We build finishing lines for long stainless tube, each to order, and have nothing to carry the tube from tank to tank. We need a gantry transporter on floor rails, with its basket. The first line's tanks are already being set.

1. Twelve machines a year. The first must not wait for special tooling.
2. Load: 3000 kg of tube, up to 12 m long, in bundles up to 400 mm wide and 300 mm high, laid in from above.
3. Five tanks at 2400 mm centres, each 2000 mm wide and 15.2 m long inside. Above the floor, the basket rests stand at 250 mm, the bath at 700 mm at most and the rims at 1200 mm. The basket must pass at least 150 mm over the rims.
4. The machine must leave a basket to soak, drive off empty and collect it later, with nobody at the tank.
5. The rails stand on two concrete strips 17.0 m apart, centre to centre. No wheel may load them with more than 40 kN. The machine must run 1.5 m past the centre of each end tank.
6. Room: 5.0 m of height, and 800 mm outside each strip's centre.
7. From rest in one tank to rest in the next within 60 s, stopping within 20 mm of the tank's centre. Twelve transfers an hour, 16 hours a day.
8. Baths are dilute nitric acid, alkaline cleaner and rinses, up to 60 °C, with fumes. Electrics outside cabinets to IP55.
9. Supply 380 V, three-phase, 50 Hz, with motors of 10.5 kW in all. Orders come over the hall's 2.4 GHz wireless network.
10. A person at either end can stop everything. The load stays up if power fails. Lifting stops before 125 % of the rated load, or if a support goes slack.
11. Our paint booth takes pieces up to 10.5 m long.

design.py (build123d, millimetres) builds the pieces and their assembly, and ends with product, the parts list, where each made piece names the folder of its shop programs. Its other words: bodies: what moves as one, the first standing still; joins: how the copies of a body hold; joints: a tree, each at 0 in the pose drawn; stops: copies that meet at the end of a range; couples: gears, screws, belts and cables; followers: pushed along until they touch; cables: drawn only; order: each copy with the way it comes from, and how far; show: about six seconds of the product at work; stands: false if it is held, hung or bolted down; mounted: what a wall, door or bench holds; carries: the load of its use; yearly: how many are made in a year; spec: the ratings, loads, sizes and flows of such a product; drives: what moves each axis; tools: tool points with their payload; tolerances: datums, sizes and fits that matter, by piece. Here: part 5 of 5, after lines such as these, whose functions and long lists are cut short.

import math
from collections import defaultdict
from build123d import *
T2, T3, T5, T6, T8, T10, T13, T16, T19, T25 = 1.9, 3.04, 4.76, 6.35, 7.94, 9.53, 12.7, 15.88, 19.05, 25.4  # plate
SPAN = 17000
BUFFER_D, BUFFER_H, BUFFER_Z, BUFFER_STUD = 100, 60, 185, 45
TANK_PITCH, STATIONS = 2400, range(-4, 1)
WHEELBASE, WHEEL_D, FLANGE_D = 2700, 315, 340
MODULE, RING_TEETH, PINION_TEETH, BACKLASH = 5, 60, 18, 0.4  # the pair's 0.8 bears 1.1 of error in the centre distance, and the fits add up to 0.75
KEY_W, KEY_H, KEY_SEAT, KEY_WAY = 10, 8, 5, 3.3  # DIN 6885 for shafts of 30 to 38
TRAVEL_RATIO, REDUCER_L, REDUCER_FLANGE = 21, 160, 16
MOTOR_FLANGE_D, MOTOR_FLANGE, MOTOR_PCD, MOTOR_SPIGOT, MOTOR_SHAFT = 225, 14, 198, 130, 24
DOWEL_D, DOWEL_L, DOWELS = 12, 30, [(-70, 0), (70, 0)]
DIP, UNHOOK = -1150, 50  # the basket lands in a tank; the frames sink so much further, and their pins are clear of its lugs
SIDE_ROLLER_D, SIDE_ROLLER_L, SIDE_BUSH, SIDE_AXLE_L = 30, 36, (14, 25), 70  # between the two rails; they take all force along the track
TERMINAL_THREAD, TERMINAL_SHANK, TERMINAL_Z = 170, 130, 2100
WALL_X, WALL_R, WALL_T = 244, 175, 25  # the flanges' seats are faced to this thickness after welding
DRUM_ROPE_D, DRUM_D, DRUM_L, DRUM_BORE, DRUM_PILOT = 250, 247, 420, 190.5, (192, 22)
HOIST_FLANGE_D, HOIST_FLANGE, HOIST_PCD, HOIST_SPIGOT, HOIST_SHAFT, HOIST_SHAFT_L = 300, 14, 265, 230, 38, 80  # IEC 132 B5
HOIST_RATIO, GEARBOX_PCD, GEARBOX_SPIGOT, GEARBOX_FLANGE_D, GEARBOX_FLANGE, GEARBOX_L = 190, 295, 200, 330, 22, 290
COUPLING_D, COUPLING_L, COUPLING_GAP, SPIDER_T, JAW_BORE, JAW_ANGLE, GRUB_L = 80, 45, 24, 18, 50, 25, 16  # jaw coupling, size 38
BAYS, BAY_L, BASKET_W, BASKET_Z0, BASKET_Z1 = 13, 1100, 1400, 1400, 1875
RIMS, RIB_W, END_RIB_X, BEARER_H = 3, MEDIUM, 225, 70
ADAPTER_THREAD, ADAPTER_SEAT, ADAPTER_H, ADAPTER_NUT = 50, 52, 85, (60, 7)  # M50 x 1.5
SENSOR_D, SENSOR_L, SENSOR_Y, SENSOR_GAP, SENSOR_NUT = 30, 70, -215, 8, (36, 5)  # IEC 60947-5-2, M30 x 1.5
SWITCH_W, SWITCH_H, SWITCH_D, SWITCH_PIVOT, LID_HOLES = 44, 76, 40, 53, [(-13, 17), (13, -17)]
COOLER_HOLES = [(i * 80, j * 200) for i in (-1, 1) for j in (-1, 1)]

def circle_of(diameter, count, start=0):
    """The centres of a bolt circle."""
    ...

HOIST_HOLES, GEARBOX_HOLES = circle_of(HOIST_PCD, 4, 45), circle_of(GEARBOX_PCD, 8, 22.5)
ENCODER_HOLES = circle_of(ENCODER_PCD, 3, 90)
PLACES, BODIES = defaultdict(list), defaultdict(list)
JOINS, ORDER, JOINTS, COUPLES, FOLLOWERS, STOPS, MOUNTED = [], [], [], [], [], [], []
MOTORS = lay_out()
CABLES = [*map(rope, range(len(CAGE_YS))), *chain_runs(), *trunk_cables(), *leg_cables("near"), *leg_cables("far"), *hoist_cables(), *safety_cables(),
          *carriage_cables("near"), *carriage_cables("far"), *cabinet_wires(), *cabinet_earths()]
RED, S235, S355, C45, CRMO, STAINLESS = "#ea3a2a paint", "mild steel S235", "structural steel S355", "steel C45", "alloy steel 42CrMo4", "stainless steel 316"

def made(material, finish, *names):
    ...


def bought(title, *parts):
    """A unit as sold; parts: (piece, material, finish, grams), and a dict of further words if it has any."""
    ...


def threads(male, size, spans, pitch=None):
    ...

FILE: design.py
def tapped(size, centres, top, depth):
    return threads(False, size, [((x, y, top), (x, y, top - depth)) for x, y in centres])


# Bolts are 8.8 and preloaded. Screws and studs in tapped holes, and the buffers' nuts, are set with thread-locker,
# and the screws through a box's or the cabinet's back are bedded in sealant; neither is listed as a join
STANDARDS = {"Bolt": "ISO4017", "Screw": "ISO4762", "Nut": "ISO4032", "Locknut": "ISO7040"}
ADAPTER_STUB = threads(True, ADAPTER_THREAD, [((0, 0, 0), (0, 0, -12))], 1.5)
PIECES = {
    **made(S235, "#5a1f1c paint", "Sole plate", "Stop plate", "Stop gusset", "Floor stop", "Floor stop face"),
    **made(S235, "dark grey paint", "Flag", "Trip flag"),
    **made(S235, "#9fd0e6 paint", "Chain guide", "Outer guide", "Glide bar"),
    **made(S235, RED, "Outer side", "Idle side", "Hatch", "Inner side", "Carriage top", "Carriage floor", "Bulkhead", "Wheel hood", "Rail sweep", "Hood rib", "Striker", "Striker cap", "Keeper", "Foot plate", "Cap plate", "Post flange", "Post web",
           "Long flange", "Near flange", "Far flange", "Long web", "Near web", "Far web", "Diaphragm", "End cap", "Girder tie", "Girder brace",
           "Cage foot", "Cage cap", "Cheek", "Rope guard", "Roller plate", "Frame upright", "Frame cross tie", "Frame side tie", "Dog", "Upright cap", "Rail cap",
           "Winch pad", "Winch foot", "Winch beam", "Motor wall", "Gearbox wall", "Drum guard", "Button bracket", "Resistor bar", "Tow arm", "Tow leg", "Switch pad", "Conduit saddle",
           "Riser stay", "Lift sensor arm", "Lift flag", "Sensor shelf", "Cable tray", "Hoist tray", "Cabinet bar"),
    **made(S355, RED, "Axle boss", "Drive seat", "Splice plate", "Cage upright", "Cage tie", "Fixed rail", "Moving rail", "Foot cross bar", "Foot side bar", "Rope bar", "Hanger bar"),
    **made(S235, "zinc steel", "Wheel spacer", "Sheave ring", "Sheave spacer", "Long spacer", "End spacer"),
    **made(S355, "dark grey paint", "Drum"),
    **made(CRMO, "blackened steel", "Wheel", "Pinion", "Gear ring", "Seal sleeve"),
    **made(CRMO, "dark grey paint", "Drive hub"),
    **made(C45, RED, "Wheel axle", "Sheave"),
    **made(C45, "dark grey paint", "Idle hub", "Trunnion"),
    **made(C45, "blackened steel", "Drive shaft"),
    **made(STAINLESS, "stainless steel", "Trough", "Basket end", "Shoulder", "Side rim", "Inner rim", "End rim", "Rim cap", "Rib", "Bearer", "Basket cross bar", "Lug seat", "Lug post", "Lug ledge",
           "Lug", "Lug stay", "Hanger pin", "Hanger cap", "Roller pin", "Side roller", "Roller block"),
    **made("PP", "black plastic", "Roller"),
    **made("PVC", "white plastic", "Left conduit", "Middle conduit", "Right conduit", "Box conduit", "Feed conduit", "Riser"),
    **made(S235, "zinc steel", "Box panel", "Cabinet panel"),
    **made("FR4", "green", "Sensor board"),
    **{name: {"bought": f"{STANDARDS[name.split()[0]]} {name.split()[1]}"} for name in PLACES if name.split()[0] in STANDARDS},
    "Dowel": {"bought": f"ISO2338 {DOWEL_D}x{DOWEL_L}"},
    "Side axle": {"bought": f"ISO2338 {DOWEL_D}x{SIDE_AXLE_L}", "material": STAINLESS, "finish": "stainless steel"},
    "Rope nut": {"bought": "ISO4032 M20", "material": STAINLESS, "finish": "stainless steel"},
    "Grub screw": {"bought": f"ISO4026 M8x{GRUB_L}"},
    "Stud": {"bought": "ROD M12x75"},
    **bought("light rail 24 kg/m GB/T 11264, 5.9 m", ("Rail", "steel", "#5a1f1c paint", 144300)),
    **bought("forged rail clip for 24 kg/m rail, M12", ("Rail clip", "steel", "#5a1f1c paint", 350)),
    **bought("crane buffer 100 x 60, stud M16", ("Buffer plate", "steel", "zinc steel", 310, threads(True, 16, [((0, 0, 0), (0, 0, -BUFFER_STUD))])), ("Buffer", "rubber", "black rubber", 480)),
    **bought("gliding cable chain 35 x 81, radius 75, 7.3 m, with its fixed and its floating towed end", ("Chain anchor", "PA6-GF30", "black plastic", 180),
             ("Chain bend", "PA6-GF30", "black plastic", 600), ("Chain driver", "PA6-GF30", "black plastic", 520)),
    **bought("sealed spherical roller bearing 22212-2RS, 60 x 110 x 34", ("Wheel bearing inner ring", "steel", "steel", 420), ("Wheel bearing outer ring", "steel", "steel", 880)),
    **bought("plain bush 12 x 14 x 25, stainless with a PTFE lining, runs dry", ("Side bush", STAINLESS, "stainless steel", 7)),
    **bought("sealed ball bearing 6010-2RS, 50 x 80 x 16", ("Sheave bearing inner ring", "steel", "steel", 90), ("Sheave bearing outer ring", "steel", "steel", 170)),
    **bought("sealed ball bearing 6020-2RS, 100 x 150 x 24", ("Drum bearing inner ring", "steel", "steel", 450), ("Drum bearing outer ring", "steel", "steel", 800)),
    **bought("bore circlip DIN 472 110 x 4, groove 114 x 4.15", ("Wheel circlip", "spring steel", "blackened spring steel", 65)),
    **bought("bore circlip DIN 472 80 x 2.5, groove 83.5 x 2.65", ("Sheave circlip", "spring steel", "blackened spring steel", 24)),
    **bought("shaft circlip DIN 471 35 x 1.5, groove 33 x 1.6", ("Pinion circlip", "spring steel", "blackened spring steel", 4)),
    **bought("rotary shaft seal 80 x 110 x 10, type A, FKM", ("Wheel seal", "rubber FKM", "black rubber", 90)),
    **bought("parallel key DIN6885 A 10 x 8 x 40, steel C45", ("Key 10x8x40", C45, "bright steel", 24)),
    **bought("parallel key DIN6885 A 10 x 8 x 50, steel C45", ("Key 10x8x50", C45, "bright steel", 30)),
    **bought("planetary reducer 21:1, 350 N m, flange 250, oil filled, FKM seals", ("Reducer case", "cast iron", RED, 21000, tapped(10, circle_of(MOTOR_PCD, 4, 45), REDUCER_L, 20)),
             ("Reducer output", "steel", "steel", 6500), ("Reducer input", "steel", "steel", 1000)),
    **bought("inverter-duty crane travel motor, 1.5 kW, 380 V, 3.8 A, 1380 rpm, separately fed spring brake 6 N m 170 V DC, IP55", ("Motor frame", "cast iron", "#0f5f63 paint", 12000),
             ("Motor stator", "steel", "copper", 7000), ("Motor brake", "steel", "zinc steel", 1800), ("Motor brake cap", "cast iron", "#13787c paint", 2500), ("Motor rotor", "steel", "steel", 6000)),
    **bought("IEC brake motor 132M B5, 7.5 kW, 380 V, 15.5 A, 1450 rpm, spring brake 80 N m 170 V DC, IP55", ("Hoist frame", "aluminium", "#14305c paint", 14000),
             ("Hoist stator", "steel", "copper", 27000), ("Hoist brake", "steel", "zinc steel", 11000), ("Hoist cowl", "steel", "#14305c paint", 2000), ("Hoist rotor", "steel", "steel", 21000)),
    **bought("planetary hoist gearbox 190:1, 8000 N m, 12000 peak, oil filled, FKM seals", ("Gearbox case", "cast iron", "#14305c paint", 50000, tapped(4, ENCODER_HOLES, GEARBOX_L, 12)),
             ("Gearbox output", "steel", "steel", 27000), ("Gearbox input", "steel", "steel", 9000)),
    **bought("multi-turn absolute encoder 58 mm, hollow shaft 10 with clamp ring, 24 V, SSI, IP65", ("Encoder", "aluminium", "black paint", 280), ("Encoder hub", "stainless steel", "steel", 45)),

    **bought("steel hub of a jaw coupling, size 38, bore 38 with keyway, M8", ("Coupling", "steel", "blackened steel", 1450, threads(False, 8, [((COUPLING_D / 2, 0, -COUPLING_L / 2), (HOIST_SHAFT / 2 + KEY_WAY, 0, -COUPLING_L / 2))]))),
    **bought("polyurethane spider of a jaw coupling, size 38, 190 N m; the jaws drive on if it fails", ("Coupling spider", "rubber PU", "orange rubber", 42)),
    **bought("load pin 50 x 415, stainless, 50 kN, 24 V, 4 to 20 mA, IP67", ("Sheave axle", "stainless steel", "stainless steel", 6200)),
    **bought("swaged stud terminal M20 for 12 mm wire rope, 80 kN", ("Rope terminal", STAINLESS, "stainless steel", 830, threads(True, 20, [((0, 0, 0), (0, 0, -TERMINAL_THREAD))]))),
    **bought("steel supply junction box 220 x 230 x 130, IP65, four entries", ("Near box", "steel", "#c9d8d2 paint", 1900), ("Near box door", "steel", "#c9d8d2 paint", 700), ("Near box lock", "zinc", "dark grey paint", 30)),
    **bought("steel junction box 220 x 230 x 130, IP65, four entries", ("Far box", "steel", "#c9d8d2 paint", 1900), ("Far box door", "steel", "#c9d8d2 paint", 700), ("Far box lock", "zinc", "dark grey paint", 30)),
    **bought("stainless control cabinet 1200 x 500 x 250, IP65", ("Cabinet", "stainless steel 304", "stainless steel", 16800), ("Cabinet door", "stainless steel 304", "stainless steel", 7600),
             ("Cabinet lock", "zinc", "dark grey paint", 30)),
    **bought("black nylon cable gland M25 x 1.5 with locknut, for 9 to 17 mm, IP68", ("Gland M25", "PA6", "black plastic", 19, threads(True, 25, [((0, 0, 0), (0, 0, -9))], 1.5)),
             ("Gland nut M25", "PA6", "black plastic", 3, threads(False, 25, [((0, 0, 0), (0, 0, 5))], 1.5))),
    **bought("black nylon cable gland M16 x 1.5 with locknut, for 4.5 to 10 mm, IP68", ("Gland M16", "PA6", "black plastic", 7, threads(True, 16, [((0, 0, 0), (0, 0, -9))], 1.5)),
             ("Gland nut M16", "PA6", "black plastic", 1, threads(False, 16, [((0, 0, 0), (0, 0, 5))], 1.5))),
    **bought("PVC conduit adapter 50, thread M50 x 1.5", ("Riser adapter", "PVC", "white plastic", 110, ADAPTER_STUB)),
    **bought("PVC conduit tee 50 x 25, thread M50 x 1.5", ("Riser tee", "PVC", "white plastic", 125, ADAPTER_STUB)),
    **bought("PVC conduit locknut M50 x 1.5", ("Riser nut", "PVC", "white plastic", 11, threads(False, ADAPTER_THREAD, [((0, 0, 0), (0, 0, ADAPTER_NUT[1]))], 1.5))),
    **bought("forged drum clamp for 12 mm wire rope, groove pitch 14, M12", ("Rope clamp", "steel", "zinc steel", 150)),
    **bought("split EPDM bung for conduit 50, cables of 14, 12 and 10 mm", ("Near riser bung", "rubber EPDM", "black rubber", 26)),
    **bought("split EPDM bung for conduit 50, cables of 12 and 10 mm", ("Far riser bung", "rubber EPDM", "black rubber", 29)),
    **bought("split EPDM bung for conduit 25, cable of 14 mm", ("Feed bung", "rubber EPDM", "black rubber", 4)),
    **bought("split EPDM bung for conduit 25, five leads of 4 mm", ("Box bung", "rubber EPDM", "black rubber", 6)),
    **bought("PVC conduit tee 25", ("Tee", "PVC", "white plastic", 30)),
    **bought("inductive proximity switch M30, 15 mm, PNP, 24 V, IP67", ("Proximity switch", "brass", "nickel", 160, threads(True, SENSOR_D, [((0, 0, 0), (0, 0, SENSOR_L - 10))], 1.5))),
    **bought("thin nut M30 x 1.5, nickel-plated brass", ("Sensor nut", "brass", "nickel", 18, threads(False, SENSOR_D, [((0, 0, 0), (0, 0, SENSOR_NUT[1]))], 1.5))),
    **bought("limit switch EN 50041 with rod lever and spring return, 1 NC with positive opening + 1 NO, 24 V, IP66", ("Limit switch", "zinc", "dark grey paint", 260, tapped(3, LID_HOLES, SWITCH_D, 10)),
             ("Switch lever", "stainless steel 304", "stainless steel", 50)),
    **bought("terminal lid of the limit switch", ("Switch lid", "PA6", "#f2d066 plastic", 6)),
    **bought("emergency stop button in a box 68 x 68 with one cable entry, 2 NC, 24 V, IP65", ("Button base", "ABS", "grey plastic", 71), ("Button lid", "ABS", "yellow plastic", 54), ("Button", "PA6", "red plastic", 14)),
    **bought("barrier terminal strip, 12 ways, 600 V 45 A", ("Terminal strip", "PA6", "black plastic", 170)),
    **bought("nylon spacer sleeve M3 x 10", ("Board spacer", "PA6", "white plastic", 0.2)),
    **bought("steel spacer sleeve M10 x 10", ("Panel spacer", "steel", "zinc steel", 17)),
    **bought("steel spacer sleeve M12 x 50", ("Dog sleeve", "steel", "zinc steel", 120)),
    **bought("air-to-air heat exchanger for a sealed cabinet, 30 W/K, with two fans 24 V 20 W, plastic core, IP56", ("Cooler", "stainless steel 304", "stainless steel", 5000, tapped(5, COOLER_HOLES, 0, -12))),
    **bought("bulkhead antenna 2.4 GHz with locknut M16 x 1.5 and coaxial lead, IP67", ("Antenna", "ABS", "black plastic", 90, threads(True, 16, [((0, 0, 0), (0, 0, -12))], 1.5)),
             ("Antenna nut", "brass", "nickel", 9, threads(False, 16, [((0, 0, 0), (0, 0, 5))], 1.5))),
    **bought("flashing beacon with sounder, 24 V 5 W, locknut M25 x 1.5, IP66", ("Beacon", "PC", "orange plastic", 220, threads(True, 25, [((0, 0, 0), (0, 0, -12))], 1.5)),
             ("Beacon nut", "PA6", "black plastic", 3, threads(False, 25, [((0, 0, 0), (0, 0, 5))], 1.5))),
    **bought("DIN rail TH35 x 7.5, 640 long", ("DIN rail", "steel", "zinc steel", 215)),
    **bought("frequency inverter 380 V 11 kW 25 A with cooling fan, brake chopper and safe torque off", ("Hoist inverter", "PC-ABS", "dark grey plastic", 4500)),
    **bought("frequency inverter 380 V 2.2 kW 5.5 A with cooling fan, brake chopper, motor protection and safe torque off", ("Travel inverter", "PC-ABS", "dark grey plastic", 1600)),
    **bought("sealed braking resistor, 50 ohm 1500 W and twice 250 ohm 100 W, with thermal switches, IP65", ("Braking resistor", "aluminium", "aluminium", 7500)),
    **bought("DIN rail terminal row, two tiers, 64 ways, 500 V 20 A", ("Terminal row", "PA6", "grey plastic", 520)),
    **bought("circuit breaker, 3 poles, 400 V 40 A", ("Main breaker", "PA6", "white plastic", 380)),
    **bought("circuit breaker, 3 poles, 400 V 16 A", ("Travel breaker", "PA6", "white plastic", 360)),
    **bought("circuit breaker, 2 poles, 400 V 4 A", ("Control breaker", "PA6", "white plastic", 240)),
    **bought("circuit breaker, 2 poles, 400 V 2 A", ("Brake breaker", "PA6", "white plastic", 240)),
    **bought("DIN rail earth terminal block, 6 mm2, bonded to its rail", ("Earth terminal", "PA6", "green plastic", 80)),
    **bought("contactor, 3 poles, 400 V 38 A, coil 24 V", ("Contactor", "PA6", "light grey plastic", 560)),
    **bought("brake rectifier with relay, 380 V to 170 V DC, 1 A", ("Brake rectifier", "PA6", "black plastic", 150)),
    **bought("brake rectifier with relay for two brakes, 380 V to 170 V DC, 1 A", ("Travel rectifier", "PA6", "black plastic", 150)),
    **bought("DIN rail power supply 380 V to 24 V 5 A", ("Power supply", "aluminium", "aluminium", 650)),
    **bought("two-channel safety relay, 24 V", ("Safety relay", "PA6", "yellow plastic", 200)),
    **bought("two-channel safety relay for limit switches, with an override input, 24 V", ("Limit relay", "PA6", "yellow plastic", 200)),
    **bought("programmable crane load monitor for four load pins, with safety contacts for overload and slack rope, a second slack-rope limit switched by an input, 24 V", ("Load monitor", "PC-ABS", "light grey plastic", 350)),
    **bought("receiver of a safety radio remote control with stop, reset, jog and key switch, 24 V", ("Remote receiver", "PC-ABS", "yellow plastic", 400)),
    **bought("PLC, 24 V, 32 inputs, 16 outputs, SSI and Ethernet", ("Controller", "PC-ABS", "dark grey plastic", 530)),
    **bought("industrial wireless Ethernet client, 2.4 GHz, 24 V", ("Radio link", "PC-ABS", "dark grey plastic", 180)),
}
PIECES["Motor wall"].update(tapped(12, HOIST_HOLES, WALL_T, WALL_T))

PAYLOAD_KG, EFFICIENCY = 3000, 0.9
TRAVEL_TORQUE, TRAVEL_RPM, HOIST_TORQUE, HOIST_RPM = 10.4, 1380, 49.4, 1450  # of the motors, N m
GEARBOX_TORQUE = 8000  # its rating, N m
TRAVEL_GEARING = TRAVEL_RATIO * RING_TEETH / PINION_TEETH
TRAVEL_FORCE = round(TRAVEL_TORQUE * TRAVEL_GEARING * EFFICIENCY / (WHEEL_D / 2000), -2)
TRAVEL_SPEED = round(TRAVEL_RPM / 60 / TRAVEL_GEARING * math.pi * WHEEL_D)
LIFT_FORCE = round(min(HOIST_TORQUE * HOIST_RATIO * EFFICIENCY, GEARBOX_TORQUE) / (DRUM_ROPE_D / 2000), -2)
LIFT_SPEED = round(HOIST_RPM / 60 / HOIST_RATIO * math.pi * DRUM_ROPE_D)

product = {
    "name": "Floor-rail gantry transporter for a pickling or plating line",
    "yearly": 12,
    "pieces": PIECES,
    "bodies": dict(BODIES),
    "joins": JOINS,  # welds are MAG fillets and butts, TIG on the basket; the rails are welded preheated
    "tolerances": {"together": [["Drum", "Drive hub"]]},  # the dowel holes are drilled and reamed through both with the hub screwed tight; the pair is match-marked
    "joints": JOINTS,
    "stops": STOPS,
    "couples": COUPLES,
    "followers": FOLLOWERS,
    "drives": [  # travel has two like motors, one in each carriage; the near one is named for both
        {"joint": "travel", "by": MOTORS[0], "rated": 2 * TRAVEL_FORCE, "peak": 3 * TRAVEL_FORCE, "speed": TRAVEL_SPEED, "brake": True},
        {"joint": "lift", "by": MOTORS[2], "rated": LIFT_FORCE, "peak": 1.5 * LIFT_FORCE, "speed": LIFT_SPEED, "brake": True},
    ],
    "tools": [{"on": "Trough-7", "at": [0, SPAN / 2, BASKET_Z0 + T3 + BEARER_H], "payload_kg": PAYLOAD_KG}],
    "carries": [{"on": [f"Bearer-{k}" for k in range(1, BAYS)], "newtons": PAYLOAD_KG * 9.81}],
    # Rails
    #   380 V, three phases and earth, 23 A: 4 x 6 mm2 from the hall's lockable isolator and emergency stop, through the cable chain to the near box's strip, where it can be renewed by itself,
    #   then up the near riser, 40 A main breaker, two contactors in series; the travel inverters have a 16 A breaker of their own
    #   earth: the supply's fourth core, and a second 6 mm2 wire through the chain to the tow leg; earth terminal, wires to girders, door and inverters, and the fourth core of each motor cable
    #   24 V DC, 5 A: power supply behind a 4 A breaker; feeds PLC, radio link, remote receiver, both safety relays, load monitor and load pins, contactor coils, encoder, beacon, the cooler's fans
    #   and, through a 1 A fuse on each sensor board, the sensors
    #   170 V DC, 0.5 A each: a rectifier for the hoist brake and one for the travel brakes, behind the contactors and a 2 A breaker, each released by a PLC output
    # Loads and inputs
    #   near and far travel motor, 3.8 A each, 5.7 A peak in each lead: an inverter each, 4 x 1.5 mm2 with a brake pair down each riser to the terminal strip, and a loop to the motor
    #   hoist motor, 15.5 A, 23 A peak: hoist inverter, 4 x 2.5 mm2 in the short tray; its fan is on its own shaft
    #   hoist brake: brake rectifier, 4 x 0.75 mm2 beside the motor's cable
    #   braking resistor: an element for each inverter's chopper; its thermal switches lie in the safety relay's loop
    #   encoder, by 4 screened pairs, and the bottom, drip and top sensors: PLC inputs, by way of the long tray and the terminal row
    #   four load pins: load monitor; at 110 % of the rated load, or with a rope under 0.5 kN, its contacts open the limit relay; the empty frames keep 1.05 kN on each rope.
    #   With more than 10 kN on all ropes together they open under 2.5 kN too, while a PLC output tells the monitor that the lift is more than 30 above the landing
    #   three station sensors and two limit switches on each carriage: conduit, sensor board, 14 x 0.5 mm2 up the riser, terminal row; the sensors and the switches' NO contacts go to PLC inputs,
    #   and the PLC stops each carriage on its own flag, and trips if one lags the other by 50
    #   the NC contacts of the near and of the far limit switches are the limit relay's two channels, with the lower and upper final limit switch in series; it opens the safety relay.
    #   No PLC output can bridge it: only the remote control's key switch does, while it is held, to back off at creep speed
    #   near and far stop button, two channels each, by way of the sensor boards, and the remote control's stop: safety relay; it drops both contactors, which sets all brakes
    #   radio link to the line's controller, and remote receiver: an antenna each on the cabinet's roof; beacon: a PLC output, whenever a drive runs
    "cables": CABLES,
    "order": ORDER,
    "stands": False,
    "mounted": MOUNTED,  # their floor anchors belong to the hall and are left out
    "show": [
        {"move": {"lift": DIP}, "seconds": 1.1},
        {"move": {"lift": DIP - UNHOOK, "set down": UNHOOK}, "seconds": 0.4},
        {"move": {"lift": DIP, "set down": 0}, "seconds": 0.4},
        {"move": {"lift": 0}, "seconds": 1.1},
        {"move": {"travel": -2 * TANK_PITCH}, "seconds": 1.4},
        {"move": {"lift": DIP}, "seconds": 1},
        {"move": {"lift": 0}, "seconds": 1},
        {"move": {"travel": 0}, "seconds": 1.4},
    ],
    "spec": {"grams": 11000000, "volts": 380, "watts": 10500, "ip": 55},
}
